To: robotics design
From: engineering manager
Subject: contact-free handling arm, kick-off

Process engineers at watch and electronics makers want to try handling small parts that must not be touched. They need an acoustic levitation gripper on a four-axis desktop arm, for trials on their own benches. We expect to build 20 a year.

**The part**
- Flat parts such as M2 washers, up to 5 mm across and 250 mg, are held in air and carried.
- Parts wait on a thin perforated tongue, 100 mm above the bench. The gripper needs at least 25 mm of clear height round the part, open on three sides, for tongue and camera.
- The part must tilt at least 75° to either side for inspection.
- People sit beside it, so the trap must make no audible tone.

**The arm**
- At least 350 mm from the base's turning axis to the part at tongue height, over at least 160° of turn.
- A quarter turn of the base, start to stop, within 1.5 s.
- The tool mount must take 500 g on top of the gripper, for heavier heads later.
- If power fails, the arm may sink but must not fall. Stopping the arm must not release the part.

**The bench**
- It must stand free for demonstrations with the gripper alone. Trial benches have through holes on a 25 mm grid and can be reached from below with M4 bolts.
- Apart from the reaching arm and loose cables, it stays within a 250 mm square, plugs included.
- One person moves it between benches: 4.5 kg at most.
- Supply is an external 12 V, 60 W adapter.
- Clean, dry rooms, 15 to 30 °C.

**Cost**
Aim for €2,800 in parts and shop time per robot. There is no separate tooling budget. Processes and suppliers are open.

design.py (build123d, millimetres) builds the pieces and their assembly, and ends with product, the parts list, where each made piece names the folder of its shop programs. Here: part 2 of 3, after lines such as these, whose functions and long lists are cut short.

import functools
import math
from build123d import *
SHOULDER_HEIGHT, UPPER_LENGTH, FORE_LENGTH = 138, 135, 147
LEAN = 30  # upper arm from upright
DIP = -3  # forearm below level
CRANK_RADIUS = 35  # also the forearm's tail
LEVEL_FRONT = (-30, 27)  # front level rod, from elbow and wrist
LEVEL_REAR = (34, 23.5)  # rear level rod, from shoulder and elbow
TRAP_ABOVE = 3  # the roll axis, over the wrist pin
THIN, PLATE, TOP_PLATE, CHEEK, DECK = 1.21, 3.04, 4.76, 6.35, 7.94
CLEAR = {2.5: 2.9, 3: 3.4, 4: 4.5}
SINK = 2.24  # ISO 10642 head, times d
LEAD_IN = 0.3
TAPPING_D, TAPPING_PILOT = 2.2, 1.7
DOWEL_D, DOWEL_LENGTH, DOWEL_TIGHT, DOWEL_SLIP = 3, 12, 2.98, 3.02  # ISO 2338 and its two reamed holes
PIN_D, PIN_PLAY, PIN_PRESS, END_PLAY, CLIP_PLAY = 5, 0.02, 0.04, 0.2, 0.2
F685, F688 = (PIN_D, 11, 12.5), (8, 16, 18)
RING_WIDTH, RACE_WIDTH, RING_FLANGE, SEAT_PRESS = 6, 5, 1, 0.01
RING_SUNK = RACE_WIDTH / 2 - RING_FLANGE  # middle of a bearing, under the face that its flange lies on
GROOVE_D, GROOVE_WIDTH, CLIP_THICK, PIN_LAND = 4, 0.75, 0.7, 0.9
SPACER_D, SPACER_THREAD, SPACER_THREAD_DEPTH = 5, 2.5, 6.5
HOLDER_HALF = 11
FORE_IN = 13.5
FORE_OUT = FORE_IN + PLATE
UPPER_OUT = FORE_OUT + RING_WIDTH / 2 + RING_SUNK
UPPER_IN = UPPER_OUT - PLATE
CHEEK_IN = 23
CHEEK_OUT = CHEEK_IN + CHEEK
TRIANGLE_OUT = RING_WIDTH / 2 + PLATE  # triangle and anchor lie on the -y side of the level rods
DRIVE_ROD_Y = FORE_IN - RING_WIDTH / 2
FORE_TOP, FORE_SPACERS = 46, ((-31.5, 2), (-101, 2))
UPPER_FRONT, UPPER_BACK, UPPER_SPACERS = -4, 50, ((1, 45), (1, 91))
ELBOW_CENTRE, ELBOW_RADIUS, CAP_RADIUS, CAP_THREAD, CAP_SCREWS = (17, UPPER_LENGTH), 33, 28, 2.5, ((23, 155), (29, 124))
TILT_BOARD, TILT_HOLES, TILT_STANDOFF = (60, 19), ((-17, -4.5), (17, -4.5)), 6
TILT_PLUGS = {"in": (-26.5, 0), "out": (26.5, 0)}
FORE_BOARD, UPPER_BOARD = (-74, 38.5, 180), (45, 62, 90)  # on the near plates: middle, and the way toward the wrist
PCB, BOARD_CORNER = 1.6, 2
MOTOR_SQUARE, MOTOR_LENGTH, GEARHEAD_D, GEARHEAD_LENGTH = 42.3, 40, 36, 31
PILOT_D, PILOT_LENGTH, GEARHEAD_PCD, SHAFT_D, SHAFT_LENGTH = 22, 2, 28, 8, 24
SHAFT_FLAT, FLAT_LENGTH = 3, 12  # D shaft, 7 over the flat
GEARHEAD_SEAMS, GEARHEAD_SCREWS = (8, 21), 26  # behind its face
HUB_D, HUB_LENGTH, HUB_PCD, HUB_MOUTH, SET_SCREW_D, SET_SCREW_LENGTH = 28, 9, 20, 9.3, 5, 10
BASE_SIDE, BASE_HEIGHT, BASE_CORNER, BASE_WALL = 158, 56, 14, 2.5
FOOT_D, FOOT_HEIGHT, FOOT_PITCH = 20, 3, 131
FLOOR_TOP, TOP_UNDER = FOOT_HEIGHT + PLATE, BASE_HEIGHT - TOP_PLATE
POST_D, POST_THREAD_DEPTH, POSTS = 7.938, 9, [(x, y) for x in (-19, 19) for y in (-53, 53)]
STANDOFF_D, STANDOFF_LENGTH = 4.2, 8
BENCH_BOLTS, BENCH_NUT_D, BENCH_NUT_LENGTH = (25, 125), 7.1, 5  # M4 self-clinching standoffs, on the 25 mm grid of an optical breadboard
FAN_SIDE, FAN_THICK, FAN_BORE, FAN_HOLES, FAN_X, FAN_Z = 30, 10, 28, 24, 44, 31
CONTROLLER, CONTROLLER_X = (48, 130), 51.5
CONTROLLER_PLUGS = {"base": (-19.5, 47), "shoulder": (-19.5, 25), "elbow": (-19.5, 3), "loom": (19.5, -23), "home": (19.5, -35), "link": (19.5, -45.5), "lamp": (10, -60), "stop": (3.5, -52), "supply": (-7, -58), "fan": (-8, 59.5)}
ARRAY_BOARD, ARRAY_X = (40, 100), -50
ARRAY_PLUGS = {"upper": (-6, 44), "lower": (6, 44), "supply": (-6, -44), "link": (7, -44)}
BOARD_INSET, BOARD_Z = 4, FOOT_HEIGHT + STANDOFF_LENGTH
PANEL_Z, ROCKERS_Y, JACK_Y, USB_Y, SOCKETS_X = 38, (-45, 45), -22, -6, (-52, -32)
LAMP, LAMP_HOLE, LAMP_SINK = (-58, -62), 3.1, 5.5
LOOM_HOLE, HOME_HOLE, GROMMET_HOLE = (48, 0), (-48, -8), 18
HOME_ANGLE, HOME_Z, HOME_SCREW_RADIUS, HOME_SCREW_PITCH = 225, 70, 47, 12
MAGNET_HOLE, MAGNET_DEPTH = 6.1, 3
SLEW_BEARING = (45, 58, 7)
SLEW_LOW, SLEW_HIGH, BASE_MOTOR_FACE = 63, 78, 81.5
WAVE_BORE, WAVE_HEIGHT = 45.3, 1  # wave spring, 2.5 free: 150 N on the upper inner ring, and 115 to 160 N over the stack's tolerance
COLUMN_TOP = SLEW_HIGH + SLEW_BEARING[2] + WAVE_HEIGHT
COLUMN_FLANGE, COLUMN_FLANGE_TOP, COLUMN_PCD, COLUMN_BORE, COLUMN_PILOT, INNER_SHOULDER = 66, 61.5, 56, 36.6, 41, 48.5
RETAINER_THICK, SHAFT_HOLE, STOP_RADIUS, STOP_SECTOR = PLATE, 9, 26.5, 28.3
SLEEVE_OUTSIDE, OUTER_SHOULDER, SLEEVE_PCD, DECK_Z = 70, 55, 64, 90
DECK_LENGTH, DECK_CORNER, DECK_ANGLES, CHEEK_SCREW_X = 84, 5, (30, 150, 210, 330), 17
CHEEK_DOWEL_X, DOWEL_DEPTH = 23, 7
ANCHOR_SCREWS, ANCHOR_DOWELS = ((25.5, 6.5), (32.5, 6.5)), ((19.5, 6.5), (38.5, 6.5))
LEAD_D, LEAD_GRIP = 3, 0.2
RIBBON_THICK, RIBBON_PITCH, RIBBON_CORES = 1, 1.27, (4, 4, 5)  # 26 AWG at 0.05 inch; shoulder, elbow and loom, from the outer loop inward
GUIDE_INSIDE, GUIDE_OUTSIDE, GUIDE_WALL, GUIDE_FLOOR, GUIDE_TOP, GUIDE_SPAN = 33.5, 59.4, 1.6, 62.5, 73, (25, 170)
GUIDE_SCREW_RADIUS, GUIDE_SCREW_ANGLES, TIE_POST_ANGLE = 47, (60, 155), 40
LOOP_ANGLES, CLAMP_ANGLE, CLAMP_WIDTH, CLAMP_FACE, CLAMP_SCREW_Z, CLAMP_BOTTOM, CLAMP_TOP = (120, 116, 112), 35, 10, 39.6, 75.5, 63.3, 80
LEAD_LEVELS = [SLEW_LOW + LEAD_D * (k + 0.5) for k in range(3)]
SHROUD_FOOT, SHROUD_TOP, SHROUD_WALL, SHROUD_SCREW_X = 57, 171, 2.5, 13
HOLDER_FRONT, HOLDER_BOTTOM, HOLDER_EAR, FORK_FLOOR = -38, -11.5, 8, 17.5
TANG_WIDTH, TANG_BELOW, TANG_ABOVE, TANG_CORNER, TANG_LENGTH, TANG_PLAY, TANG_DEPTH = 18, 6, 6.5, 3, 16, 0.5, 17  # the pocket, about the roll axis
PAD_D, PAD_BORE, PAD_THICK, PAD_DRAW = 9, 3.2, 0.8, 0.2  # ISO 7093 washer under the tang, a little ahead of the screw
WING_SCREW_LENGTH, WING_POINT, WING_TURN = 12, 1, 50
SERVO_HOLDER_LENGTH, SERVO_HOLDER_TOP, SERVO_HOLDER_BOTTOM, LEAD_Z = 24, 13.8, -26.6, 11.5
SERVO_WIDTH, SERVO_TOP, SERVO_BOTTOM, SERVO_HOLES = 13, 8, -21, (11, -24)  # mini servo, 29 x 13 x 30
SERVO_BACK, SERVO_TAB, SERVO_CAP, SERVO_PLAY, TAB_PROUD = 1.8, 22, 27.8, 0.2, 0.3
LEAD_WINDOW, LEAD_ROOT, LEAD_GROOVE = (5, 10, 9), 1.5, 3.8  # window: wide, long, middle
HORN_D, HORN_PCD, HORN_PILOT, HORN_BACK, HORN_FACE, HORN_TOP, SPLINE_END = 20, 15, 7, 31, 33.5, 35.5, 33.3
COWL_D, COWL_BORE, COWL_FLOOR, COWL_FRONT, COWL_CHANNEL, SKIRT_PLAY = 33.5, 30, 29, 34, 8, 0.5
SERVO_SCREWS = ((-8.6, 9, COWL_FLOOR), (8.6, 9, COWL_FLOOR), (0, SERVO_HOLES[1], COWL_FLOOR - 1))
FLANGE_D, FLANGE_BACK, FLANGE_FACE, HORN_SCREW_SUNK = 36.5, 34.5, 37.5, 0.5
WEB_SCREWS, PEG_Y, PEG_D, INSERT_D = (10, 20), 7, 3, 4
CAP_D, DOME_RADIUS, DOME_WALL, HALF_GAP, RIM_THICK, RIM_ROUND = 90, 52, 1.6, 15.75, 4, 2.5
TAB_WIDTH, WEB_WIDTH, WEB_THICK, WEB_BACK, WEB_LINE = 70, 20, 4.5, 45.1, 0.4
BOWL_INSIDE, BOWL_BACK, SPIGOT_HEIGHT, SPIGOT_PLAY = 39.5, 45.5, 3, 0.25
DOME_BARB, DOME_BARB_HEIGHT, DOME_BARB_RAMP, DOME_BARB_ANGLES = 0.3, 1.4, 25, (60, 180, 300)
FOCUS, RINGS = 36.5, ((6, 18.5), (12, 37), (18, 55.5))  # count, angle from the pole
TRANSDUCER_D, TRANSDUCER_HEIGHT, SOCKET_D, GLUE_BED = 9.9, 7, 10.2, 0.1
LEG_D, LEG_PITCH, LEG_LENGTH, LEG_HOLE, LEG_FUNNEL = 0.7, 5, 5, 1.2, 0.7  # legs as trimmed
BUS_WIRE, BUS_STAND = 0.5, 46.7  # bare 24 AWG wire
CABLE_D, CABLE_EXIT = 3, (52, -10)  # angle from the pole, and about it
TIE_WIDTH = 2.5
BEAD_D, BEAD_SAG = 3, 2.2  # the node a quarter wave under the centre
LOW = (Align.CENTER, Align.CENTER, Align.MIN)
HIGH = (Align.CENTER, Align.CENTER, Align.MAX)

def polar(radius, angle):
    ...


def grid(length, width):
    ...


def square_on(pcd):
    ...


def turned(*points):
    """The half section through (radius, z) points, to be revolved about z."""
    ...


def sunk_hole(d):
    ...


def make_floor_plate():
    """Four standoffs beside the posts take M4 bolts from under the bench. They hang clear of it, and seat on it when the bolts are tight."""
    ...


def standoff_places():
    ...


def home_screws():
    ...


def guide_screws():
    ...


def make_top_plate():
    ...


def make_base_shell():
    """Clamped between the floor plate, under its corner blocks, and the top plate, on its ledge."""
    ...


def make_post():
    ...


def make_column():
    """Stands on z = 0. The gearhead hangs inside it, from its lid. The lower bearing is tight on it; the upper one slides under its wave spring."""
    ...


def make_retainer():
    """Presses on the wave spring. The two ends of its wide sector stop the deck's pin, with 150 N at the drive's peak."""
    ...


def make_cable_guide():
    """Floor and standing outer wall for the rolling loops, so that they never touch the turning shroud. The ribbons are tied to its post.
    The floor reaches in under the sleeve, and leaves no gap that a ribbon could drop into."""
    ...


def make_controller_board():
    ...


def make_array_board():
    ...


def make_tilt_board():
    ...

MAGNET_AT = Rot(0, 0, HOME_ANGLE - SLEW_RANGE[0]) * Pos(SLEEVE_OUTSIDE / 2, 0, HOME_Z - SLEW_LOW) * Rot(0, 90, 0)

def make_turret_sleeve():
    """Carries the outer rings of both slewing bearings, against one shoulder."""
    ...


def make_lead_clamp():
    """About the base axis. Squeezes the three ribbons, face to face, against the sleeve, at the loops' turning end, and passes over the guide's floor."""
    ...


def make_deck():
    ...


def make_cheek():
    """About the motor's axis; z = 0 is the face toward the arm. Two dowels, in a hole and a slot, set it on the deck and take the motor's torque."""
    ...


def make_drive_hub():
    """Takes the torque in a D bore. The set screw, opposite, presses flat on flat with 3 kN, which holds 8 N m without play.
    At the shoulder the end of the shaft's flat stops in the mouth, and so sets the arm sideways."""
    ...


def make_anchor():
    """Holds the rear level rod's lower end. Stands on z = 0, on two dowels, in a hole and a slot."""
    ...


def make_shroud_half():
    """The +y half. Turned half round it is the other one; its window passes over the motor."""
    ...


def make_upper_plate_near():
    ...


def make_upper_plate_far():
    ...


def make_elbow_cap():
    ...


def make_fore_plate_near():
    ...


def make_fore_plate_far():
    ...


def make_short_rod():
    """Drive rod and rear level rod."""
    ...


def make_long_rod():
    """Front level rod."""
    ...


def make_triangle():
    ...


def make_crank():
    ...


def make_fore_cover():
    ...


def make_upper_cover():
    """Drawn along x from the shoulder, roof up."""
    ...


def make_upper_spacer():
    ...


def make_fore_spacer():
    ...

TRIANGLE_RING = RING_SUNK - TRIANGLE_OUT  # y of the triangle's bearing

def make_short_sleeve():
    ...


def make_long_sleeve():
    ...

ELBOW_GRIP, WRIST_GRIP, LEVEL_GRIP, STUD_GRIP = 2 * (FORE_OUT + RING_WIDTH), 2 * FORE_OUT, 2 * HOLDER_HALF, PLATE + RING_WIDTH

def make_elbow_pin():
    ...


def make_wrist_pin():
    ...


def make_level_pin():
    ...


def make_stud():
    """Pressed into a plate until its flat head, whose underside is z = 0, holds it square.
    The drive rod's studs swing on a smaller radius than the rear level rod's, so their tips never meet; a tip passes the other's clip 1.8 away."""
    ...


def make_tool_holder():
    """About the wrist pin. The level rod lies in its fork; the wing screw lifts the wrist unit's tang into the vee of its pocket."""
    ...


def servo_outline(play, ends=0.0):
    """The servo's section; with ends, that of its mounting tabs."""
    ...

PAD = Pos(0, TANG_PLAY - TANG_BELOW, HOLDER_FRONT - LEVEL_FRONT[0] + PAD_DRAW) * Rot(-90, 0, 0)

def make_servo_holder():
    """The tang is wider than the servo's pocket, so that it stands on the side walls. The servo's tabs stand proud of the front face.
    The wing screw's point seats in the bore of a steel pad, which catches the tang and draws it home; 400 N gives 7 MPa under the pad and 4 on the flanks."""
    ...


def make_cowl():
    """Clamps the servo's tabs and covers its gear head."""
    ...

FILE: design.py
def make_flange():
    """Screwed to the servo's horn; its skirt turns clear inside the cowl, and bears on it only under a knock.
    The gripper's 0.09 N m rests on the servo's two ball bearings, with about 12 N each."""
    skirt = COWL_BORE / 2 - SKIRT_PLAY
    with BuildPart() as flange:
        revolve(turned((HORN_PILOT / 2 + 0.1, HORN_FACE), (skirt - 1.3, HORN_FACE), (skirt - 1.3, 31.2), (skirt - LEAD_IN, 31.2), (skirt, 31.2 + LEAD_IN), (skirt, FLANGE_BACK),
                       (FLANGE_D / 2, FLANGE_BACK), (FLANGE_D / 2, FLANGE_FACE - LEAD_IN), (FLANGE_D / 2 - LEAD_IN, FLANGE_FACE), (HORN_PILOT / 2 + 0.1, FLANGE_FACE)), Axis.Z)
        with Locations(*[(x, y, FLANGE_FACE) for x, y in grid(*WEB_SCREWS)]):
            Hole(INSERT_D / 2, FLANGE_FACE - HORN_FACE)
        with Locations(*[(side * PEG_Y, 0, FLANGE_FACE) for side in (-1, 1)]):
            Hole(PEG_D / 2 + 0.15)
        with Locations(*[(0, side * HORN_PCD / 2, FLANGE_FACE - HORN_SCREW_SUNK) for side in (-1, 1)]):
            sunk_hole(2.5)
            Cylinder(SINK * 2.5 / 2, HORN_SCREW_SUNK, align=LOW, mode=Mode.SUBTRACT)
    return flange.part


# ================================================================ Gripper
def socket_places():
    """The middle of each transducer's face, z pointing away from the trap."""
    return [Rot(0, 0, 360 * k / count) * Rot(0, angle, 0) * Pos(0, 0, FOCUS) for count, angle in RINGS for k in range(count)]


def on_sphere(radius, z):
    return math.sqrt(radius**2 - z**2), z


def dome_barbs(arc, play=0.0):
    """Three ridges on a bowl's spigot, with a gentle ramp above, for about 30 N, and a 45 degree catch below; with play, their pockets in the dome."""
    crest, z = CAP_D / 2 - DOME_WALL + DOME_BARB + play, HALF_GAP + RIM_THICK + DOME_BARB_HEIGHT
    rise = DOME_BARB + SPIGOT_PLAY + 0.05
    ridge = Solid.revolve(turned((crest, z), (crest - rise, z + rise / math.tan(math.radians(DOME_BARB_RAMP))), (crest - rise, z - rise)), arc, Axis.Z)
    return [ridge.rotate(Axis.Z, angle - arc / 2) for angle in DOME_BARB_ANGLES]


def socket_room():
    """A transducer's socket with its lead-in, and a funnel into each leg's hole. The marked leg goes toward the pole."""
    r, leg, floor = SOCKET_D / 2, LEG_HOLE / 2, TRANSDUCER_HEIGHT + GLUE_BED
    mouth = on_sphere(BOWL_INSIDE, r)[0] - FOCUS
    with BuildPart(mode=Mode.PRIVATE) as room:
        revolve(turned((0, mouth - LEAD_IN), (r + LEAD_IN, mouth - LEAD_IN), (r, mouth + 2 * LEAD_IN), (r, floor), (0, floor)), Axis.Z)
        with Locations((0, 0, floor)), GridLocations(LEG_PITCH, 0, 2, 1):
            Cone(leg + LEG_FUNNEL, leg, LEG_FUNNEL, align=LOW)
            Cylinder(leg, LEG_LENGTH, align=LOW)
    return room.part


def upper_bowl():
    """Bowl, rim and tab, about the trap."""
    rim, seam = CAP_D / 2, HALF_GAP + RIM_THICK
    spigot, deck, socket = rim - DOME_WALL - SPIGOT_PLAY, seam + SPIGOT_HEIGHT, socket_room()
    with BuildPart(mode=Mode.PRIVATE) as bowl:
        with BuildSketch(Plane.XZ) as section:
            with BuildLine():
                Polyline(on_sphere(BOWL_INSIDE, HALF_GAP), (rim, HALF_GAP), (rim, seam), (spigot, seam), (spigot, deck - LEAD_IN), (spigot - LEAD_IN, deck), on_sphere(BOWL_BACK, deck))
                RadiusArc(on_sphere(BOWL_BACK, deck), (0, BOWL_BACK), -BOWL_BACK)
                Line((0, BOWL_BACK), (0, BOWL_INSIDE))
                RadiusArc((0, BOWL_INSIDE), on_sphere(BOWL_INSIDE, HALF_GAP), BOWL_INSIDE)
            make_face()
            fillet(section.vertices().sort_by_distance((rim, HALF_GAP, 0))[0], RIM_ROUND)
        revolve(axis=Axis.Z)
        add(dome_barbs(10))
        with BuildSketch(Plane.XY.offset(HALF_GAP)):
            Rectangle(WEB_BACK, TAB_WIDTH, align=(Align.MIN, Align.CENTER))
            Circle(rim - RIM_ROUND - 1, mode=Mode.SUBTRACT)
        extrude(amount=RIM_THICK)
        with Locations(*socket_places()):
            add(socket, mode=Mode.SUBTRACT)
    return bowl.part


def make_frame():
    """Both bowls and the web in one print. The web bears about 19 N at the far rim, so the gripper is handled by its hub."""
    bowl = upper_bowl()
    with BuildPart() as frame:
        with BuildSketch(Plane.YZ.offset(WEB_BACK)):
            Rectangle(WEB_WIDTH, 2 * HALF_GAP)
            with Locations(*grid(*WEB_SCREWS)):
                Circle(CLEAR[3] / 2, mode=Mode.SUBTRACT)
        extrude(amount=-WEB_THICK)
        with Locations((WEB_BACK - WEB_THICK, 0, 0)):  # centre line
            Box(WEB_LINE, WEB_LINE, 2 * HALF_GAP, mode=Mode.SUBTRACT)
        with Locations(*[Pos(WEB_BACK, side * PEG_Y, 0) * Rot(0, 90, 0) for side in (-1, 1)]):
            Cone(PEG_D / 2, PEG_D / 2 - LEAD_IN, 2, align=LOW)
        add([bowl, bowl.rotate(Axis.X, 180)])
    return frame.part


CABLE_HOLE = Rot(0, 0, CABLE_EXIT[1]) * Rot(0, CABLE_EXIT[0], 0) * Pos(0, 0, DOME_RADIUS)


def make_dome():
    rim, seam, inside = CAP_D / 2, HALF_GAP + RIM_THICK, DOME_RADIUS - DOME_WALL
    shoulder, inner_shoulder = (rim, math.sqrt(DOME_RADIUS**2 - rim**2)), (rim - DOME_WALL, math.sqrt(inside**2 - (rim - DOME_WALL) ** 2))
    with BuildPart() as dome:
        with BuildSketch(Plane.XZ):
            with BuildLine():
                Polyline(inner_shoulder, (rim - DOME_WALL, seam), (rim - LEAD_IN, seam), (rim, seam + LEAD_IN), shoulder)
                RadiusArc(shoulder, (0, DOME_RADIUS), -DOME_RADIUS)
                Line((0, DOME_RADIUS), (0, inside))
                RadiusArc((0, inside), inner_shoulder, inside)
            make_face()
        revolve(axis=Axis.Z)
        add(dome_barbs(12, 0.1), mode=Mode.SUBTRACT)
        with Locations(CABLE_HOLE):
            Cylinder(CABLE_D / 2 + 0.2, 4 * DOME_WALL, mode=Mode.SUBTRACT)
        with BuildSketch(Plane.YZ.offset(rim + 1)):  # notch in the skirt, to prise the dome off
            with Locations((0, seam)):
                SlotOverall(8, 4, rotation=90)
        extrude(amount=-4, mode=Mode.SUBTRACT)
    return dome.part


def bus_ring_seat(number):
    """Radius and height of bus ring 1 to 6, from the pole outward. Each lies on the pole's side of one row of legs."""
    angle = math.radians(RINGS[(number - 1) // 2][1])
    aside = (-1) ** number * LEG_PITCH / 2 - (LEG_D + BUS_WIRE) / 2
    return BUS_STAND * math.sin(angle) + aside * math.cos(angle), BUS_STAND * math.cos(angle) - aside * math.sin(angle)


# ================================================================ Bought parts
def make_transducer():
    """40 kHz, 10 mm: grille at z = 0, and behind it cone, piezo disc and damper."""
    r, floor = TRANSDUCER_D / 2, TRANSDUCER_HEIGHT - 1.5
    with BuildPart() as can:
        revolve(turned((0, 0), (r - 0.2, 0), (r, 0.2), (r, TRANSDUCER_HEIGHT), (0, TRANSDUCER_HEIGHT), (0, floor), (r - 0.6, floor), (r - 0.6, 0.5), (0, 0.5)), Axis.Z)
        with BuildSketch():
            for radius, mode in ((4, Mode.ADD), (3, Mode.SUBTRACT), (2.3, Mode.ADD), (1.2, Mode.SUBTRACT)):
                Circle(radius, mode=mode)
            Rectangle(TRANSDUCER_D, 0.6, rotation=45, mode=Mode.SUBTRACT)
            Rectangle(TRANSDUCER_D, 0.6, rotation=-45, mode=Mode.SUBTRACT)
        extrude(amount=0.5, mode=Mode.SUBTRACT)
        revolve(turned((0, 2.6), (2.6, 1.6), (2.6, 1.9), (0.6, 3), (3.8, 3), (3.8, 3.5), (2, 3.5), (2, floor), (0, floor)), Axis.Z)
        with Locations((0, 0, TRANSDUCER_HEIGHT)), GridLocations(LEG_PITCH, 0, 2, 1):
            Cylinder(LEG_D / 2, LEG_LENGTH, align=LOW)
    return can.part


def make_bead():
    with BuildPart() as bead:
        Sphere(BEAD_D / 2)
    return bead.part


MOTOR_SOCKET = Pos(0, -MOTOR_SQUARE / 2 - 6, 5 - GEARHEAD_LENGTH - MOTOR_LENGTH) * Rot(90, 0, 0)


def make_motor_plug():
    """JST PH, six poles."""
    with BuildPart() as plug:
        Box(14.04, 5.04, 5, align=HIGH)
        Box(15.6, 6, 3, align=LOW)
    return plug.part


def make_stepper():
    """The gearhead's face is z = 0; the motor's socket points to -y."""
    with BuildPart() as motor:
        Cylinder(GEARHEAD_D / 2, GEARHEAD_LENGTH, align=HIGH)
        with BuildSketch(*[Plane.XY.offset(-back) for back in GEARHEAD_SEAMS]):  # seams between ring gear and end caps
            Circle(GEARHEAD_D / 2 + 1)
            Circle(GEARHEAD_D / 2 - 0.3, mode=Mode.SUBTRACT)
        extrude(amount=0.4, mode=Mode.SUBTRACT)
        with BuildSketch(*[Rot(0, 0, 90 * k) * Pos(GEARHEAD_D / 2, 0, -GEARHEAD_SCREWS) * Rot(0, 90, 0) for k in range(4)]):  # heads of its four sunk screws
            Circle(3.1)
            Circle(2.8, mode=Mode.SUBTRACT)
            RegularPolygon(1, 6, major_radius=False)
        extrude(amount=-1.2, mode=Mode.SUBTRACT)
        Cylinder(PILOT_D / 2 - 0.015, PILOT_LENGTH, align=LOW)
        for start, length, corner in ((0, 9, 3.5), (9, 21, 6), (30, MOTOR_LENGTH - 30, 3.5)):  # end bell, stator stack, end bell
            with BuildSketch(Plane.XY.offset(-GEARHEAD_LENGTH - start)) as section:
                Rectangle(MOTOR_SQUARE, MOTOR_SQUARE)
                chamfer(section.vertices(), corner)
            extrude(amount=-length)
        with Locations(MOTOR_SOCKET):
            Box(16, 8, 6, align=HIGH)
            Box(14, 5, 5, align=HIGH, mode=Mode.SUBTRACT)
        with Locations((0, 0, PILOT_LENGTH)):
            Hole(SHAFT_D / 2 + 0.03, 20)
        with Locations(*square_on(GEARHEAD_PCD)):
            Cylinder(3 / 2, 8, align=HIGH, mode=Mode.SUBTRACT)
        with Locations(Pos(0, 0, -GEARHEAD_LENGTH - MOTOR_LENGTH) * Rot(180, 0, 0)):
            Hole(4.5, 1)
            with GridLocations(31, 31, 2, 2):
                Hole(2.9, 1.5)
    return motor.part


def make_stepper_shaft():
    """The flat faces -x."""
    with BuildPart() as shaft:
        with Locations((0, 0, PILOT_LENGTH - 20)):
            Cylinder((SHAFT_D - PIN_PLAY) / 2, SHAFT_LENGTH + 20 - PILOT_LENGTH, align=LOW)
        chamfer(shaft.edges().sort_by(Axis.Z)[-1], LEAD_IN)
        with Locations((-SHAFT_FLAT, 0, SHAFT_LENGTH - FLAT_LENGTH)):
            Box(2, SHAFT_D, FLAT_LENGTH, align=(Align.MAX, Align.CENTER, Align.MIN), mode=Mode.SUBTRACT)
    return shaft.part


def make_servo():
    with BuildPart() as servo:
        extrude(Pos(0, 0, SERVO_BACK) * servo_outline(0), SERVO_CAP - SERVO_BACK)
        extrude(Pos(0, 0, SERVO_TAB) * servo_outline(0, 5.2), SERVO_HOLDER_LENGTH - SERVO_TAB)
        with Locations((0, SERVO_TOP, LEAD_Z)):  # root of its lead
            Box(4.2, 2 * LEAD_ROOT, 2.2)
        with Locations((0, 0, SERVO_CAP)):
            Cylinder(5, 2.6, align=LOW)
            Cylinder(2.53, 12, mode=Mode.SUBTRACT)
        with Locations(*[(0, y) for y in SERVO_HOLES]):
            Hole(2.4 / 2)
    return servo.part


def make_servo_shaft():
    with BuildPart() as shaft:
        revolve(turned((0, SERVO_CAP - 6), (2.5, SERVO_CAP - 6), (2.5, SPLINE_END), (1.25, SPLINE_END), (1.25, SPLINE_END - 5), (0, SPLINE_END - 5)), Axis.Z)
    return shaft.part


def make_horn():
    """Round metal horn on the servo's 25-tooth spline."""
    with BuildPart() as horn:
        revolve(turned((0, SPLINE_END), (2.5, SPLINE_END), (2.5, HORN_BACK), (HORN_D / 2, HORN_BACK), (HORN_D / 2, HORN_FACE), (HORN_PILOT / 2, HORN_FACE), (HORN_PILOT / 2, HORN_TOP), (0, HORN_TOP)), Axis.Z)
        with Locations((0, HORN_PCD / 2, HORN_FACE), (0, -HORN_PCD / 2, HORN_FACE)):
            Hole(2.5 / 2)
        with Locations((0, 0, HORN_TOP)):
            sunk_hole(2.5)
    return horn.part


def make_inner_ring(size):
    with BuildPart() as ring:
        Cylinder(size[0] / 2 + 1, RING_WIDTH)
        Hole(size[0] / 2)
    return ring.part


def make_outer_ring(size):
    """About its middle, the flange toward +z."""
    bore, outside, flange, end = size[0] / 2 + 1.05, size[1] / 2, size[2] / 2, RACE_WIDTH / 2
    with BuildPart() as ring:
        revolve(turned((bore, -end), (outside - LEAD_IN, -end), (outside, LEAD_IN - end), (outside, RING_SUNK), (flange, RING_SUNK), (flange, end), (bore, end)), Axis.Z)
    return ring.part


def make_slewing_ring(inner):
    bore, outside, width = SLEW_BEARING
    middle, ball = (bore + outside) / 4, 3.2
    with BuildPart() as ring:
        Cylinder(middle if inner else outside / 2, width, align=LOW)
        Hole(bore / 2 if inner else middle + 0.05)
        with Locations((0, 0, width / 2)):
            Torus(middle, ball / 2 + (0 if inner else 0.02), mode=Mode.ADD if inner else Mode.SUBTRACT)
    return ring.part


def tube(outside, bore, length):
    with BuildPart() as ring:
        Cylinder(outside / 2, length, align=LOW)
        Hole(bore / 2)
    return ring.part


def make_cap_screw(d, length):
    head, key = {3: (5.5, 2.5), 4: (7, 3)}[d]
    with BuildPart() as screw:
        revolve(turned((0, -length), (0.38 * d, -length), (d / 2, 0.12 * d - length), (d / 2, 0), (head / 2, 0), (head / 2, 0.9 * d), (head / 2 - 0.1 * d, d), (0, d)), Axis.Z)
        with BuildSketch(Plane.XY.offset(d)):
            RegularPolygon(key / 2, 6, major_radius=False)
        extrude(amount=-0.55 * d, mode=Mode.SUBTRACT)
    return screw.part


def make_sunk_screw(d, length):
    with BuildPart() as screw:
        revolve(turned((0, -length), (0.4 * d, -length), (d / 2, 0.1 * d - length), (d / 2, (1 - SINK) * d / 2), (SINK * d / 2, 0), (0, 0)), Axis.Z)
        with BuildSketch():
            RegularPolygon({2.5: 1.5, 3: 2, 4: 2.5}[d] / 2, 6, major_radius=False)
        extrude(amount=-0.44 * d, mode=Mode.SUBTRACT)
    return screw.part


def make_button_screw(d, length):
    head, high, key = {2.5: (4.7, 1.4, 1.5), 3: (5.7, 1.65, 2)}[d]
    with BuildPart() as screw:
        revolve(turned((0, -length), (0.38 * d, -length), (d / 2, 0.12 * d - length), (d / 2, 0), (head / 2, 0), (head / 2, 0.15 * high), (0.39 * head, 0.67 * high), (0.22 * head, high), (0, high)), Axis.Z)
        with BuildSketch(Plane.XY.offset(high)):
            RegularPolygon(key / 2, 6, major_radius=False)
        extrude(amount=-0.6 * high, mode=Mode.SUBTRACT)
    return screw.part


def make_tapping_screw(length):
    r = TAPPING_D / 2
    with BuildPart() as screw:
        revolve(turned((0, -length), (0.2, -length), (r, 1.76 - length), (r, 0), (2.1, 0), (2.1, 1.06), (1.4, 1.83), (0, 1.83)), Axis.Z)
        with Locations((0, 0, 1.83)):
            Box(2, 0.5, 1.6, mode=Mode.SUBTRACT)
            Box(0.5, 2, 1.6, mode=Mode.SUBTRACT)
    return screw.part


def make_set_screw():
    r, length = SET_SCREW_D / 2, SET_SCREW_LENGTH
    with BuildPart() as screw:
        revolve(turned((0, -length), (r - 0.6, -length), (r, 0.6 - length), (r, 0), (0, 0)), Axis.Z)
        with BuildSketch():
            RegularPolygon(2.5 / 2, 6, major_radius=False)
        extrude(amount=-3.9, mode=Mode.SUBTRACT)
    return screw.part


def make_wing_screw():
    with BuildPart() as screw:
        revolve(turned((0, -WING_SCREW_LENGTH), (WING_POINT / 2, -WING_SCREW_LENGTH), (2, 2 - WING_POINT / 2 - WING_SCREW_LENGTH), (2, 0), (0, 0)), Axis.Z)
        Cylinder(4, 3.5, align=LOW)
        with BuildSketch(Plane.XY.offset(0.5)):
            SlotOverall(14, 3.6)
        extrude(amount=9)
        fillet(screw.edges().group_by(Axis.Z)[-1], 0.8)
    return screw.part


def make_clip():
    """Open toward +x."""
    with BuildPart() as clip:
        with BuildSketch():
            Circle(4.5)
            Circle(GROOVE_D / 2, mode=Mode.SUBTRACT)
            Polygon((0, -1.67), (1.2, -1.67), (5, -1.9), (5, 1.9), (1.2, 1.67), (0, 1.67), align=None, mode=Mode.SUBTRACT)
        extrude(amount=CLIP_THICK)
    return clip.part


def make_insert():
    with BuildPart() as insert:
        Cylinder(INSERT_D / 2, 4, align=HIGH)
        Hole(3 / 2)
    return insert.part


def make_dowel():
    with BuildPart() as dowel:
        Cylinder(DOWEL_D / 2, DOWEL_LENGTH, align=LOW)
        chamfer(dowel.edges().filter_by(GeomType.CIRCLE), LEAD_IN)
    return dowel.part


def make_fan_nut():
    with BuildPart() as nut:
        with BuildSketch():
            RegularPolygon(5.5 / 2, 6, major_radius=False)
            Circle(3 / 2, mode=Mode.SUBTRACT)
        extrude(amount=2.4)
    return nut.part


def make_fan():
    """It blows toward +z."""
    with BuildPart() as fan:
        with BuildSketch():
            RectangleRounded(FAN_SIDE, FAN_SIDE, 2.5)
            Circle(FAN_BORE / 2, mode=Mode.SUBTRACT)
            with Locations(*grid(FAN_HOLES, FAN_HOLES)):
                Circle(3.2 / 2, mode=Mode.SUBTRACT)
        extrude(amount=FAN_THICK)
        with Locations((0, 0, FAN_THICK)):
            Cylinder(8, FAN_THICK - 1, align=HIGH)
            Box(FAN_SIDE, 2, 1.5, align=HIGH)
            Box(2, FAN_SIDE, 1.5, align=HIGH)
        with PolarLocations(10.2, 7), Locations(Pos(0, 0, 4.5) * Rot(45, 0, 0)):
            Box(6, 6, 0.8)
    return fan.part


def make_foot():
    with BuildPart() as foot:
        Cone(0.42 * FOOT_D, FOOT_D / 2, FOOT_HEIGHT, align=HIGH)
    return foot.part


def make_magnet():
    with BuildPart() as magnet:
        Cylinder(3, 3, align=LOW)
    return magnet.part


def make_lamp():
    with BuildPart() as lamp:
        Cylinder(1.5, 3.66, align=LOW)
        with Locations((0, 0, 3.66)):
            Sphere(1.5)
        Cylinder(1.9, 1, align=LOW)
        with GridLocations(2.5, 0, 2, 1):
            Box(0.5, 0.5, 4, align=HIGH)
    return lamp.part


def make_home_switch():
    """Flanged Hall switch, about the base axis; its face looks at the turret sleeve."""
    with BuildPart() as switch:
        with Locations((SLEEVE_OUTSIDE / 2 + 1.5, 0, 0)):
            Box(15, 19, 2, align=(Align.MIN, Align.CENTER, Align.MIN))
            Box(6, 9, HOME_Z - BASE_HEIGHT + 4, align=(Align.MIN, Align.CENTER, Align.MIN))
        with Locations((HOME_SCREW_RADIUS, 0)), GridLocations(0, HOME_SCREW_PITCH, 1, 2):
            Hole(CLEAR[3] / 2)
    return switch.part


def make_grommet():
    r = GROMMET_HOLE / 2
    with BuildPart() as grommet:
        revolve(turned((r - 1.5, -1), (r + 1, -1), (r + 1, 0), (r, 0), (r, TOP_PLATE), (r + 1, TOP_PLATE), (r + 1, TOP_PLATE + 0.7), (r - 1.5, TOP_PLATE + 0.7)), Axis.Z)
    return grommet.part


def make_rocker():
    with BuildPart() as switch:
        Box(21, 15, 2, align=LOW)
        Box(19, 12.7, 11, align=HIGH)
        with BuildSketch(Plane.XZ):
            Polygon((-8.3, 2), (8.3, 2), (8.3, 5), (-8.3, 3), align=None)
        extrude(amount=5, both=True)
        with BuildSketch(Plane.XZ):  # catches behind the panel
            Polygon((-9.5, -6), (9.5, -6), (10, -BASE_WALL), (-10, -BASE_WALL), align=None)
        extrude(amount=2, both=True)
        with Locations((0, 0, -11)), GridLocations(7, 0, 2, 1):
            Box(0.8, 4.8, 6.1, align=HIGH)
    return switch.part


def make_jack():
    with BuildPart() as jack:
        revolve(turned((0, -13), (3.25, -13), (3.25, -8), (4, -8), (4, 0), (5, 0), (5, 2), (2.85, 2), (2.85, -8), (1, -8), (1, 0), (0, 0)), Axis.Z)
    return jack.part


def make_cap_socket():
    with BuildPart() as socket:
        revolve(turned((0, -13), (3.25, -13), (3.25, -8), (4, -8), (4, 0), (5.5, 0), (5.5, 2), (4, 2), (4, 9), (0, 9)), Axis.Z)
    return socket.part


def make_cap_plug():
    with BuildPart() as plug:
        revolve(turned((4, 2.5), (5, 2.5), (5, 11), (4.5, 11), (4.5, 22), (2.5, 30), (0, 30), (0, 9), (4, 9)), Axis.Z)
    return plug.part


def make_panel_nut():
    with BuildPart() as nut:
        with BuildSketch():
            RegularPolygon(6.5, 6, major_radius=False)
            Circle(4, mode=Mode.SUBTRACT)
        extrude(amount=4)
    return nut.part


# ================================================================ Places
def across(x, y, z, side):
    """A place whose z axis points along +y or -y, as the sign of side."""
    return Location((x, y, z), (-math.copysign(90, side), 0, 0))


def upright(y):
    """A flat plate stood up in a link's frame, its z = 0 face at y and its thickness toward -y."""
    return across(0, y, 0, -1)


def stud_at(x, z, face, side):
    """Stud, inner ring and clip of a rod's pivot; the stud's head lies on the plate's face at that y, on that side."""
    head = across(x, face, z, -side)
    return head, head * Pos(0, 0, PLATE + RING_WIDTH / 2), head * Pos(0, 0, STUD_GRIP + CLIP_PLAY)


def pin_at(x, z, grip):
    """Pin and clip; the head is on the +y side."""
    head = across(x, grip / 2, z, -1)
    return head, head * Pos(0, 0, grip + CLIP_PLAY)


FLIP = Rot(180, 0, 0)
SHOULDER = Pos(0, 0, SHOULDER_HEIGHT)
UPPER = SHOULDER * Rot(0, -LEAN, 0)
ELBOW = Pos((UPPER * Pos(0, 0, UPPER_LENGTH)).position)
FORE = ELBOW * Rot(0, -DIP, 0)
CRANK = SHOULDER * Rot(0, -DIP, 0)
WRIST = Pos((FORE * Pos(-FORE_LENGTH, 0, 0)).position)
UNIT = WRIST * Plane((HOLDER_FRONT, 0, TRAP_ABOVE), (0, -1, 0), (-1, 0, 0)).location
TRAP = WRIST * Pos(HOLDER_FRONT - FLANGE_FACE - WEB_BACK, 0, TRAP_ABOVE)
CAPS = (TRAP, TRAP * FLIP)

DRIVE_ROD = Pos((CRANK * Pos(CRANK_RADIUS, DRIVE_ROD_Y, 0)).position) * Rot(0, -90 - LEAN, 0)
REAR_ROD = SHOULDER * Pos(LEVEL_REAR[0], 0, LEVEL_REAR[1]) * Rot(0, -90 - LEAN, 0)
FRONT_ROD = ELBOW * Pos(LEVEL_FRONT[0], 0, LEVEL_FRONT[1]) * Rot(0, 180 - DIP, 0)
UPPER_COVER = UPPER * Plane((0, 0, 0), (0, 0, 1), (1, 0, 0)).location
TILT_BOARDS = [link * across(x, TILT_STANDOFF - outside, z, 1) * Rot(0, 0, -turn) for link, outside, (x, z, turn) in ((UPPER, UPPER_OUT, UPPER_BOARD), (FORE, FORE_OUT, FORE_BOARD))]
MOTORS = (Pos(0, 0, BASE_MOTOR_FACE) * Rot(0, 0, 180), SHOULDER * across(0, -CHEEK_OUT, 0, 1) * Rot(0, 0, 180), SHOULDER * across(0, CHEEK_OUT, 0, -1))
HUBS = (Pos(0, 0, DECK_Z + DECK) * Rot(0, 0, 180), UPPER * across(0, -UPPER_IN, 0, 1) * Rot(0, 0, 180), CRANK * across(0, FORE_IN, 0, -1) * Rot(0, 0, 180))
SHAFTS = [Location(motor.position, hub.orientation) for motor, hub in zip(MOTORS, HUBS)]
CHEEKS = [Rot(0, 0, turn) * SHOULDER * upright(-CHEEK_IN) for turn in (0, 180)]
STUDS = [(SHOULDER, stud_at(*LEVEL_REAR, -TRIANGLE_OUT, -1)), (CRANK, stud_at(CRANK_RADIUS, 0, FORE_OUT, 1)), (FORE, stud_at(CRANK_RADIUS, 0, FORE_OUT, 1)),
         (ELBOW, stud_at(*LEVEL_REAR, -TRIANGLE_OUT, -1)), (ELBOW, stud_at(*LEVEL_FRONT, -TRIANGLE_OUT, -1))]
PINS = [(WRIST, pin_at(*LEVEL_FRONT, LEVEL_GRIP)), (WRIST, pin_at(0, 0, WRIST_GRIP)), (ELBOW, pin_at(0, 0, ELBOW_GRIP))]
# Small bearings: 1 to 5 on the studs, 6 on the level pin, 7 and 8 at the wrist, 9 in the triangle, 10 and 11 at the elbow
BEARINGS = [*[Location((link * stud[1]).position, (90, 0, 0)) for link, stud in STUDS], WRIST * across(LEVEL_FRONT[0], 0, LEVEL_FRONT[1], -1),
            *[WRIST * across(0, side * (HOLDER_HALF - RING_SUNK), 0, side) for side in (-1, 1)], ELBOW * across(0, TRIANGLE_RING, 0, -1),
            *[ELBOW * across(0, side * (UPPER_OUT - RING_SUNK), 0, side) for side in (-1, 1)]]
SHAFT_BEARING = SHOULDER * across(0, UPPER_OUT - RING_SUNK, 0, 1)
JACK = Pos(BASE_SIDE / 2, JACK_Y, PANEL_Z) * Rot(0, 90, 0)
SOCKETS = [across(x, BASE_SIDE / 2, PANEL_Z, 1) for x in SOCKETS_X]
ROCKERS = [Plane((BASE_SIDE / 2, y, PANEL_Z), (0, 1, 0), (1, 0, 0)).location for y in ROCKERS_Y]
HOME = Pos(0, 0, BASE_HEIGHT) * Rot(0, 0, HOME_ANGLE)
FAN = across(FAN_X, BASE_SIDE / 2 - BASE_WALL, FAN_Z, -1)
CLAMP = Rot(0, 0, CLAMP_ANGLE)
DOWELS = [*[Pos(x, y, DECK_Z) for x, y in ANCHOR_DOWELS], *[across(x, side * (CHEEK_IN - DOWEL_LENGTH / 2), DECK_Z + DECK / 2, side) for side in (-1, 1) for x in (-CHEEK_DOWEL_X, CHEEK_DOWEL_X)]]
WING_TIP = TRAP_ABOVE - TANG_BELOW + TANG_PLAY + (PAD_BORE - WING_POINT) / 2 - PAD_DRAW
ROD_FACE = upright(PLATE - RING_SUNK)


if __name__ == "__main__":
    sunk_screw, cap_screw, button_screw = (functools.cache(f) for f in (make_sunk_screw, make_cap_screw, make_button_screw))
    foot, standoff, post, rocker, nut, socket, plug = make_foot(), tube(STANDOFF_D, 3, STANDOFF_LENGTH), make_post(), make_rocker(), make_panel_nut(), make_cap_socket(), make_cap_plug()
    slew_inner, slew_outer = make_slewing_ring(True), make_slewing_ring(False)
    stepper, shaft, hub, set_screw, cheek, shroud = make_stepper(), make_stepper_shaft(), make_drive_hub(), make_set_screw(), make_cheek(), make_shroud_half()
    inner_ring, outer_ring, stud, clip, washer = make_inner_ring(F685), make_outer_ring(F685), make_stud(), make_clip(), tube(10, 5.3, 1)
    upper_spacer, fore_spacer, elbow_cap, short_rod, tilt_board = make_upper_spacer(), make_fore_spacer(), make_elbow_cap(), make_short_rod(), make_tilt_board()
    tilt_standoff, servo_screw, insert, motor_plug = tube(STANDOFF_D, 3, TILT_STANDOFF), make_tapping_screw(13), make_insert(), make_motor_plug()
    bench_nut, fan_nut, grommet, dowel = tube(BENCH_NUT_D, 4, BENCH_NUT_LENGTH), make_fan_nut(), make_grommet(), make_dowel()
    dome, transducer, cable_stop = make_dome(), make_transducer(), tube(CABLE_D + 2.4, CABLE_D, TIE_WIDTH)

    assembly = Compound(children=[
        Pos(0, 0, FOOT_HEIGHT) * make_floor_plate(),  # Floor plate-1
        *[Pos(x, y, FOOT_HEIGHT) * foot for x, y in grid(FOOT_PITCH, FOOT_PITCH)],  # Foot
        *[Pos(x, y, FOOT_HEIGHT) * standoff for x, y in standoff_places()],  # Standoff
        *[Pos(x, y, FLOOR_TOP) * FLIP * bench_nut for x, y in grid(*BENCH_BOLTS)],  # Bench nut
        Pos(CONTROLLER_X, 0, BOARD_Z) * make_controller_board(),  # Controller board-1
        Pos(ARRAY_X, 0, BOARD_Z) * make_array_board(),  # Array board-1
        *[Pos(x, y, BOARD_Z + PCB) * button_screw(3, 6) for x, y in standoff_places()],  # Board screw
        *[Pos(x, y, FLOOR_TOP) * post for x, y in POSTS],  # Post
        *[Pos(x, y, z) * turn * sunk_screw(4, 10) for z, turn in ((FOOT_HEIGHT, FLIP), (BASE_HEIGHT, Location())) for x, y in POSTS],  # Post screw
        Location() * make_base_shell(),  # Base shell-1
        *[place * rocker for place in ROCKERS],  # Rocker switch
        JACK * make_jack(),  # Supply jack-1
        *[place * socket for place in SOCKETS],  # Cap socket
        *[place * plug for place in SOCKETS],  # Cap plug
        *[place * Pos(0, 0, -BASE_WALL - 4) * nut for place in (JACK, *SOCKETS)],  # Panel nut
        FAN * make_fan(),  # Fan-1
        *[FAN * Pos(x, y, -BASE_WALL) * FLIP * sunk_screw(3, 16) for x, y in grid(FAN_HOLES, FAN_HOLES)],  # Fan screw
        *[FAN * Pos(x, y, FAN_THICK) * fan_nut for x, y in grid(FAN_HOLES, FAN_HOLES)],  # Fan nut
        Pos(0, 0, TOP_UNDER) * make_top_plate(),  # Top plate-1
        Pos(*LAMP, TOP_UNDER - 1) * make_lamp(),  # Lamp-1
        *[Pos(x, y, TOP_UNDER) * grommet for x, y in (LOOM_HOLE, HOME_HOLE)],  # Grommet
        Location() * make_cable_guide(),  # Cable guide-1
        *[Pos(x, y, GUIDE_FLOOR) * sunk_screw(3, 12) for x, y in guide_screws()],  # Guide screw
        HOME * make_home_switch(),  # Home switch-1
        *[Pos(p.X, p.Y, BASE_HEIGHT + 2) * cap_screw(3, 6) for p in home_screws()],  # Switch screw
        Pos(0, 0, BASE_HEIGHT) * make_column(),  # Column-1
        *[Pos(*polar(COLUMN_PCD / 2, 90 * k), TOP_UNDER) * FLIP * cap_screw(4, 10) for k in range(4)],  # Column screw
        *[Pos(0, 0, z) * slew_inner for z in (SLEW_LOW, SLEW_HIGH)],  # Slewing inner ring
        *[Pos(0, 0, z) * slew_outer for z in (SLEW_LOW, SLEW_HIGH)],  # Slewing outer ring
        Pos(0, 0, COLUMN_TOP - WAVE_HEIGHT) * tube(INNER_SHOULDER, WAVE_BORE, WAVE_HEIGHT),  # Wave spring-1
        Pos(0, 0, COLUMN_TOP) * make_retainer(),  # Retainer-1
        Pos(0, 0, SLEW_LOW) * make_turret_sleeve(),  # Turret sleeve-1
        Pos(0, 0, SLEW_LOW) * MAGNET_AT * Pos(0, 0, -MAGNET_DEPTH) * make_magnet(),  # Magnet-1
        CLAMP * make_lead_clamp(),  # Lead clamp-1
        CLAMP * Pos(CLAMP_FACE, 0, CLAMP_SCREW_Z) * Rot(0, 90, 0) * button_screw(3, 10),  # Clamp screw-1
        *[place * stepper for place in MOTORS],  # Stepper
        *[place * shaft for place in SHAFTS],  # Stepper shaft
        *[place * MOTOR_SOCKET * motor_plug for place in MOTORS],  # Motor plug
        *[place * Pos(x, y, reach) * sunk_screw(3, 12) for place, reach in zip(MOTORS, (COLUMN_TOP + RETAINER_THICK - BASE_MOTOR_FACE, CHEEK, CHEEK)) for x, y in square_on(GEARHEAD_PCD)],  # Motor screw
        *[place * hub for place in HUBS],  # Drive hub
        *[place * Pos((SHAFT_D - PIN_PLAY) / 2 + SET_SCREW_LENGTH, 0, HUB_LENGTH / 2) * Rot(0, 90, 0) * set_screw for place in HUBS],  # Set screw
        *[HUBS[0] * Pos(x, y, -DECK) * FLIP * sunk_screw(3, 16) for x, y in square_on(HUB_PCD)],  # Deck hub screw
        *[place * Pos(x, y, -PLATE) * FLIP * sunk_screw(3, 12) for place in HUBS[1:] for x, y in square_on(HUB_PCD)],  # Hub screw
        Pos(0, 0, DECK_Z) * make_deck(),  # Deck-1
        *[place * dowel for place in DOWELS],  # Dowel
        Pos(-STOP_RADIUS, 0, DECK_Z + DECK - DOWEL_LENGTH) * dowel,  # Stop pin-1
        *[Pos(*polar(SLEEVE_PCD / 2, a), DECK_Z + DECK) * cap_screw(3, 16) for a in DECK_ANGLES],  # Deck screw
        Pos(0, 0, DECK_Z + DECK) * make_anchor(),  # Anchor-1
        *[Pos(x, y, DECK_Z + DECK + PLATE) * cap_screw(3, 10) for x, y in ANCHOR_SCREWS],  # Anchor screw
        *[place * cheek for place in CHEEKS],  # Cheek
        *[place * Pos(side * CHEEK_SCREW_X, DECK_Z + DECK / 2 - SHOULDER_HEIGHT, CHEEK) * cap_screw(4, 12) for place in CHEEKS for side in (-1, 1)],  # Cheek screw
        *[Rot(0, 0, turn) * shroud for turn in (180, 0)],  # Shroud half
        *[Pos(x, y, SHROUD_TOP) * sunk_screw(2.5, 8) for x, y in grid(2 * SHROUD_SCREW_X, 2 * CHEEK_IN + CHEEK)],  # Shroud screw
        UPPER * upright(-UPPER_IN) * make_upper_plate_near(),  # Upper plate near-1
        UPPER * upright(UPPER_OUT) * make_upper_plate_far(),  # Upper plate far-1
        *[UPPER * across(x, -UPPER_IN, z, 1) * upper_spacer for x, z in UPPER_SPACERS],  # Upper spacer
        *[link * across(x, side * y, z, side) * sunk_screw(2.5, 8) for link, y, places in ((UPPER, UPPER_OUT, UPPER_SPACERS), (FORE, FORE_OUT, FORE_SPACERS)) for side in (-1, 1) for x, z in places],  # Spacer screw
        *[UPPER * upright(y) * elbow_cap for y in (-UPPER_OUT, UPPER_OUT + THIN)],  # Elbow cap
        *[UPPER * across(x, side * (UPPER_OUT + THIN), z, side) * button_screw(CAP_THREAD, 4) for side in (-1, 1) for x, z in CAP_SCREWS],  # Elbow cap screw
        UPPER_COVER * make_upper_cover(),  # Upper cover-1
        SHAFT_BEARING * make_inner_ring(F688),  # Shaft inner ring-1
        SHAFT_BEARING * make_outer_ring(F688),  # Shaft outer ring-1
        CRANK * upright(FORE_OUT) * make_crank(),  # Crank-1
        *[place * ROD_FACE * short_rod for place in (DRIVE_ROD, REAR_ROD)],  # Short rod
        FRONT_ROD * ROD_FACE * make_long_rod(),  # Long rod-1
        ELBOW * upright(PLATE - TRIANGLE_OUT) * make_triangle(),  # Triangle-1
        FORE * upright(-FORE_IN) * make_fore_plate_near(),  # Fore plate near-1
        FORE * upright(FORE_OUT) * make_fore_plate_far(),  # Fore plate far-1
        *[FORE * across(x, -FORE_IN, z, 1) * fore_spacer for x, z in FORE_SPACERS],  # Fore spacer
        FORE * make_fore_cover(),  # Fore cover-1
        *[place * tilt_board for place in TILT_BOARDS],  # Tilt board
        *[place * Pos(x, y, -TILT_STANDOFF) * tilt_standoff for place in TILT_BOARDS for x, y in TILT_HOLES],  # Tilt standoff
        *[place * Pos(x, y, PCB) * button_screw(3, 6) for place in TILT_BOARDS for x, y in TILT_HOLES],  # Tilt board screw
        ELBOW * across(0, -FORE_IN, 0, 1) * make_short_sleeve(),  # Short sleeve-1
        ELBOW * across(0, FORE_IN, 0, -1) * make_long_sleeve(),  # Long sleeve-1
        *[place * inner_ring for place in BEARINGS],  # Inner ring
        *[place * outer_ring for place in BEARINGS],  # Outer ring
        *[link * places[0] * stud for link, places in STUDS],  # Stud
        WRIST * PINS[0][1][0] * make_level_pin(),  # Level pin-1
        WRIST * PINS[1][1][0] * make_wrist_pin(),  # Wrist pin-1
        ELBOW * PINS[2][1][0] * make_elbow_pin(),  # Elbow pin-1
        *[link * places[-1] * clip for link, places in STUDS + PINS],  # Clip
        *[WRIST * across(0, side * (FORE_IN - 1), 0, side) * washer for side in (-1, 1)],  # Washer
        WRIST * make_tool_holder(),  # Tool holder-1
        WRIST * Pos(LEVEL_FRONT[0], 0, WING_TIP - WING_SCREW_LENGTH) * FLIP * Rot(0, 0, WING_TURN) * make_wing_screw(),  # Wing screw-1
        UNIT * make_servo_holder(),  # Servo holder-1
        UNIT * PAD * tube(PAD_D, PAD_BORE, PAD_THICK),  # Tang pad-1
        UNIT * make_servo(),  # Servo-1
        UNIT * make_servo_shaft(),  # Servo shaft-1
        UNIT * make_horn(),  # Horn-1
        UNIT * make_cowl(),  # Cowl-1
        *[UNIT * Pos(*place) * servo_screw for place in SERVO_SCREWS],  # Servo screw
        UNIT * make_flange(),  # Flange-1
        *[UNIT * Pos(0, y, z) * sunk_screw(2.5, 6) for y, z in ((0, HORN_TOP), *[(side * HORN_PCD / 2, FLANGE_FACE - HORN_SCREW_SUNK) for side in (1, -1)])],  # Horn screw
        *[UNIT * Pos(x, y, FLANGE_FACE) * insert for x, y in grid(*WEB_SCREWS)],  # Insert
        *[UNIT * Pos(x, y, FLANGE_FACE + WEB_THICK) * cap_screw(3, 8) for x, y in grid(*WEB_SCREWS)],  # Web screw
        TRAP * make_frame(),  # Frame-1
        *[cap * dome for cap in CAPS],  # Dome
        *[cap * place * transducer for cap in CAPS for place in socket_places()],  # Transducer
        *[cap * CABLE_HOLE * Pos(0, 0, -DOME_WALL - 0.1 - TIE_WIDTH) * cable_stop for cap in CAPS],  # Cable stop
        TRAP * Pos(0, 0, -BEAD_SAG) * make_bead(),  # Bead-1
    ])

    # ============================================================ The product
    X, Y, Z = Vector(1, 0, 0), Vector(0, 1, 0), Vector(0, 0, 1)
    PER_CAP = sum(count for count, _ in RINGS)

    def copies(piece, first, last=None):
        return [f"{piece}-{n}" for n in range(first, (last or first) + 1)]

    def made(folder, material, finish, **more):
        return {"folder": folder, "material": material, "finish": finish, **more}

    def bought(name, finish, grams=None, **more):
        return {"bought": name, "finish": finish, **({"grams": grams} if grams else {}), **more}

    def thread(male, d, pitch, start, end):
        return {"male": male, "d": d, "pitch": pitch, "from": list(start), "to": list(end)}

    def point(place, x=0, y=0, z=0):
        return (place * Pos(x, y, z)).position

    def way(place, x, y, z):
        return point(place, x, y, z) - place.position

    def put(names, side=None, travel=30):
        return {"put": [names] if isinstance(names, str) else names, **({"from": side, "travel": travel} if side else {})}

    def group(name, *steps):
        return {"group": name, "steps": list(steps)}

    def bearing(n, side):
        return put([f"Inner ring-{n}", f"Outer ring-{n}"], side, 10)

    def clip_on(n):
        return put(f"Clip-{n}", way((STUDS + PINS)[n - 1][0], -1, 0, 0), 9)

    def tilt_steps(n):
        return put(copies("Tilt standoff", 2 * n - 1, 2 * n), -Y, 10), put(f"Tilt board-{n}", Y), put(copies("Tilt board screw", 2 * n - 1, 2 * n), Y)

    def hinge(name, on, moves, place, axis=-Y, **more):
        return {"name": name, "type": "hinge", "on": on, "moves": moves, "at": place.position, "axis": axis, **more}

    def on(body, place, *points):
        return [(body, point(place, *p[:3]), way(place, *p[3:]) if p[3:] else None) for p in points]

    def cable(d, finish, *runs):
        """A cable through points (x, y, z) or (x, y, z, and its way there); without a way it heads from the last point to the next."""
        stops = [stop for run in runs for stop in run]
        ends = [stops[0], *stops, stops[-1]]
        return {"d": d, "finish": finish, "through": [[body, at, (heading or (after[1] - at).normalized() + (at - before[1]).normalized() if 0 < k < len(stops) - 1 else heading or after[1] - before[1]).normalized()]
                                                      for k, (before, (body, at, heading), after) in enumerate(zip(ends, stops, ends[2:]))]}

    def plug_of(board, name, leaving=True, pole=0):
        x0, plugs = {"controller": (CONTROLLER_X, CONTROLLER_PLUGS), "array": (ARRAY_X, ARRAY_PLUGS)}[board]
        return (x0 + plugs[name][0] + pole, plugs[name][1], BOARD_Z + PCB + 1, 0, 0, 1 if leaving else -1)

    def tilt_plug(name, leaving=True, pole=0):
        side = math.copysign(1, TILT_PLUGS[name][0])
        return (side * TILT_BOARD[0] / 2, pole, PCB + 1.6, side if leaving else -side, 0, 0)

    def round_axis(*turns):
        return [(*polar(radius, angle), z) for radius, angle, z in turns]

    def rolling_lead(name, layer, level, in_base, *on_turret):
        """One uncut ribbon from plug to plug. From the tie it runs flat along the guide's wall, through a half turn, and back along the sleeve to the clamp.
        Before the tie and behind the clamp its cores are parted, and gathered in a round sheath."""
        cores, loop, inset = RIBBON_CORES[layer], LOOP_ANGLES[layer], (layer + 0.5) * RIBBON_THICK
        wall, width, y = GUIDE_OUTSIDE - GUIDE_WALL, cores * RIBBON_PITCH, (1 - level) * (LEAD_D + 0.2)
        inner, outer, middle = SLEEVE_OUTSIDE / 2 + inset, wall - inset, SLEW_LOW + width / 2
        bend = (outer - inner) / 2
        run = lambda radius, z, sense, *angles: [(*polar(radius, a), z, *polar(sense, a + 90), 0) for a in angles]
        below = cable(LEAD_D, "black rubber", in_base, on("base", WORLD, (LOOM_HOLE[0] + 2, y, TOP_UNDER, 0, 0, 1), (LOOM_HOLE[0] + 3, y + 5, LEAD_LEVELS[level] - 3.2, 0.1, 1, 1),
                                                         *run(wall - LEAD_D / 2, LEAD_LEVELS[level], 1, GUIDE_SPAN[0])))
        above = cable(LEAD_D, "black rubber", *on_turret)
        flat = cable(RIBBON_THICK, "black plastic", below["through"][-1:], on("base", WORLD, *run(outer, middle, 1, TIE_POST_ANGLE, 65, 90, loop)),
                     on("base", Rot(0, 0, loop), (inner + bend, bend, middle, -1, 0, 0)), on("base", WORLD, *run(inner, middle, -1, loop, 88)),
                     on("turret", WORLD, *run(inner, middle, -1, CLAMP_ANGLE, CLAMP_ANGLE - 9)), above["through"][:1])
        gathered = {"name": f"{name}, round length: the ribbon's {cores} cores, parted, in a thin sheath"}
        ribbon = {"name": f"{name}, rolling loop: continuous-flex ribbon cable, {cores} x 26 AWG fine-stranded, TPE, {width:.2f} x {RIBBON_THICK}, for a moving bend of 7.5 x its thickness"}
        return [{**gathered, **below}, {**ribbon, **flat}, {**gathered, **above}]

    def bus_point(number, angle, lift=0.0):
        radius, z = bus_ring_seat(number)
        return Vector(*polar(radius, angle), z) * (1 + (BUS_WIRE / 2 + 0.25 + lift) / math.hypot(radius, z))

    def cap_wiring(cap):
        """Six bare rings, each soldered to one row of legs. The cable's two cores end on the two outer rings; links join the odd rings, and the even ones."""
        rings = []
        for n in range(1, 7):
            (radius, z), count = bus_ring_seat(n), RINGS[(n - 1) // 2][0]
            legs = [360 * k / count for k in range(count + 1)]
            rings.append(cable(BUS_WIRE, "tin", on("gripper", cap, *[(*polar(radius, a), z, *polar(1, a + 90), 0) for a in legs])))
        mouth = point(CABLE_HOLE, 0, 0, -DOME_WALL - TIE_WIDTH - 0.3)
        cores = [cable(BUS_WIRE, colour, on("gripper", cap, tuple(mouth), tuple(bus_point(n, angle)))) for n, angle, colour in ((5, -19, "red plastic"), (6, -1, "black plastic"))]
        links = [cable(BUS_WIRE, colour, on("gripper", cap, tuple(bus_point(n, angle + 2)), tuple(bus_point(n + 1, angle + 7, 0.6)), tuple(bus_point(n + 2, angle + 1))))
                 for n, angle, colour in ((1, 60, "red plastic"), (3, 60, "red plastic"), (2, 120, "black plastic"), (4, 120, "black plastic"))]
        return rings + cores + links

    def cap_exit(cap):
        return on("gripper", cap * CABLE_HOLE, (0, 0, -DOME_WALL - TIE_WIDTH - 0.1, 0, 0, 1), (0, 0, 0, 0, 0, 1))

    def down_the_arm(y, socket):
        """A cap's cable, tied to the forearm's front spacer; from there it hangs to its plug, with slack for the base's whole turn."""
        return [*on("forearm", FORE, (FORE_SPACERS[1][0], y, FORE_SPACERS[1][1] - TIED, 1, 0, 0), (-65, y, -14)),
                *on("upper arm", UPPER, (-16, y, 92), (-12, y, 60)),
                *on("turret", WORLD, (-76, 8 + y, 135), (-102, 35 + y, 85)), *on("base", WORLD, (-108, 90 + y, 52), (-80 - 2 * y, 140, 40)), *on("base", socket, (0, 0, 30, 0, 0, -1))]

    def tie(body, place, length, width):
        """A cable tie as an oval in the place's xy plane."""
        return cable(1, "black plastic", on(body, place, *[(polar(length / 2, a)[0], polar(width / 2, a)[1], 0, -polar(length, a)[1], polar(width, a)[0], 0) for a in range(0, 361, 45)]))

    WORLD, STEPPER, SMALL_BEARING = Location(), "NEMA 17 stepper motor with 10:1 planetary gearbox, 1.5 A, 4 N m at its output", "flanged ball bearing F685ZZ 5 x 11 x 5, extended inner ring"
    SERVO, SLEWING, SHAFT_RING = "mini servo 29 x 13 x 30, 180 degrees, 5 V, 0.4 N m, metal gears, two ball bearings", "ball bearing 6809-2Z 45 x 58 x 7", "flanged ball bearing F688ZZ 8 x 16 x 5, extended inner ring"
    ALU, BLACK, WHITE = "aluminium 6061-T6", "#17181b anodised", "#f1f0ec plastic"
    JACK_END, TERMINAL_X = BASE_SIDE / 2 - 13, BASE_SIDE / 2 - 17.1
    ROD_TIE, LOOM_TIE = FORE_LENGTH - 45, 26
    TIED, LEAD_UNDER = (SPACER_D + CABLE_D) / 2 + 0.1, SHOULDER_HEIGHT - (GEARHEAD_D + LEAD_D) / 2 - 0.1

    product = {
        "name": "Acoustic levitation gripper on a four-axis desktop arm",
        "yearly": 20,
        "pieces": {
            "Floor plate": made("floor_plate", ALU, "aluminium"),
            "Top plate": made("top_plate", ALU, BLACK),
            "Base shell": made("base_shell", "PA12", WHITE),
            "Post": made("post", ALU, "aluminium"),
            "Column": made("column", ALU, "aluminium"),
            "Retainer": made("retainer", ALU, "aluminium"),
            "Cable guide": made("cable_guide", "PA12", WHITE),
            "Lead clamp": made("lead_clamp", "PA12", WHITE),
            "Controller board": made("controller_board", "FR4", "green plastic"),
            "Array board": made("array_board", "FR4", "green plastic"),
            "Tilt board": made("tilt_board", "FR4", "green plastic"),
            "Turret sleeve": made("turret_sleeve", ALU, "aluminium"),
            "Deck": made("deck", ALU, BLACK),
            "Cheek": made("cheek", ALU, BLACK),
            "Drive hub": made("drive_hub", "stainless steel 303", "stainless steel"),
            "Anchor": made("anchor", "aluminium 5052-H32", BLACK),
            "Shroud half": made("shroud_half", "PA12", WHITE),
            "Upper plate near": made("upper_plate_near", ALU, BLACK),
            "Upper plate far": made("upper_plate_far", ALU, BLACK),
            "Elbow cap": made("elbow_cap", ALU, BLACK),
            "Upper cover": made("upper_cover", "PA12", WHITE),
            "Upper spacer": made("upper_spacer", "brass C360", "brass"),
            "Fore plate near": made("fore_plate_near", ALU, BLACK),
            "Fore plate far": made("fore_plate_far", ALU, BLACK),
            "Fore cover": made("fore_cover", "PA12", WHITE),
            "Fore spacer": made("fore_spacer", "brass C360", "brass"),
            "Crank": made("crank", ALU, BLACK),
            "Short rod": made("short_rod", ALU, BLACK),
            "Long rod": made("long_rod", ALU, BLACK),
            "Triangle": made("triangle", ALU, BLACK),
            "Short sleeve": made("short_sleeve", "brass C360", "brass"),
            "Long sleeve": made("long_sleeve", "brass C360", "brass"),
            "Stud": made("stud", "stainless steel 303", "stainless steel"),
            "Level pin": made("level_pin", "stainless steel 303", "stainless steel"),
            "Wrist pin": made("wrist_pin", "stainless steel 303", "stainless steel"),
            "Elbow pin": made("elbow_pin", "stainless steel 303", "stainless steel"),
            "Tool holder": made("tool_holder", ALU, BLACK),
            "Servo holder": made("servo_holder", "PLA", "#17181b plastic"),
            "Cowl": made("cowl", "PLA", "#17181b plastic"),
            "Flange": made("flange", "PLA", "#17181b plastic"),
            "Frame": made("frame", "PA12", WHITE),
            "Dome": made("dome", "PLA", WHITE),
            "Transducer": bought("ultrasonic transducer 40 kHz, 10 mm, 20 V RMS", "black plastic", 0.7),
            "Bead": bought("expanded polystyrene bead 3 mm", "white plastic", 0.001, prop=True),
            "Cable stop": bought("cable tie 2.5 mm, drawn tight and cut", "black plastic", 0.1),
            "Stepper": bought(STEPPER, "#2b2c30 paint", 490, threads=[thread(False, 3, 0.5, (x, y, 0), (x, y, -8)) for x, y in square_on(GEARHEAD_PCD)]),
            "Stepper shaft": bought(STEPPER, "steel", 16),
            "Motor plug": bought("JST PH plug, 6 poles", "white plastic", 0.5),
            "Servo": bought(SERVO, "black plastic", 22),
            "Servo shaft": bought(SERVO, "steel", 2, threads=[thread(False, 2.5, 0.45, (0, 0, SPLINE_END), (0, 0, SPLINE_END - 5))]),
            "Horn": bought("round aluminium servo horn, 25 teeth", "aluminium", 2.5, threads=[thread(False, 2.5, 0.45, (0, y, HORN_FACE), (0, y, HORN_BACK)) for y in (HORN_PCD / 2, -HORN_PCD / 2)]),
            "Slewing inner ring": bought(SLEWING, "steel", 16),
            "Slewing outer ring": bought(SLEWING, "steel", 24),
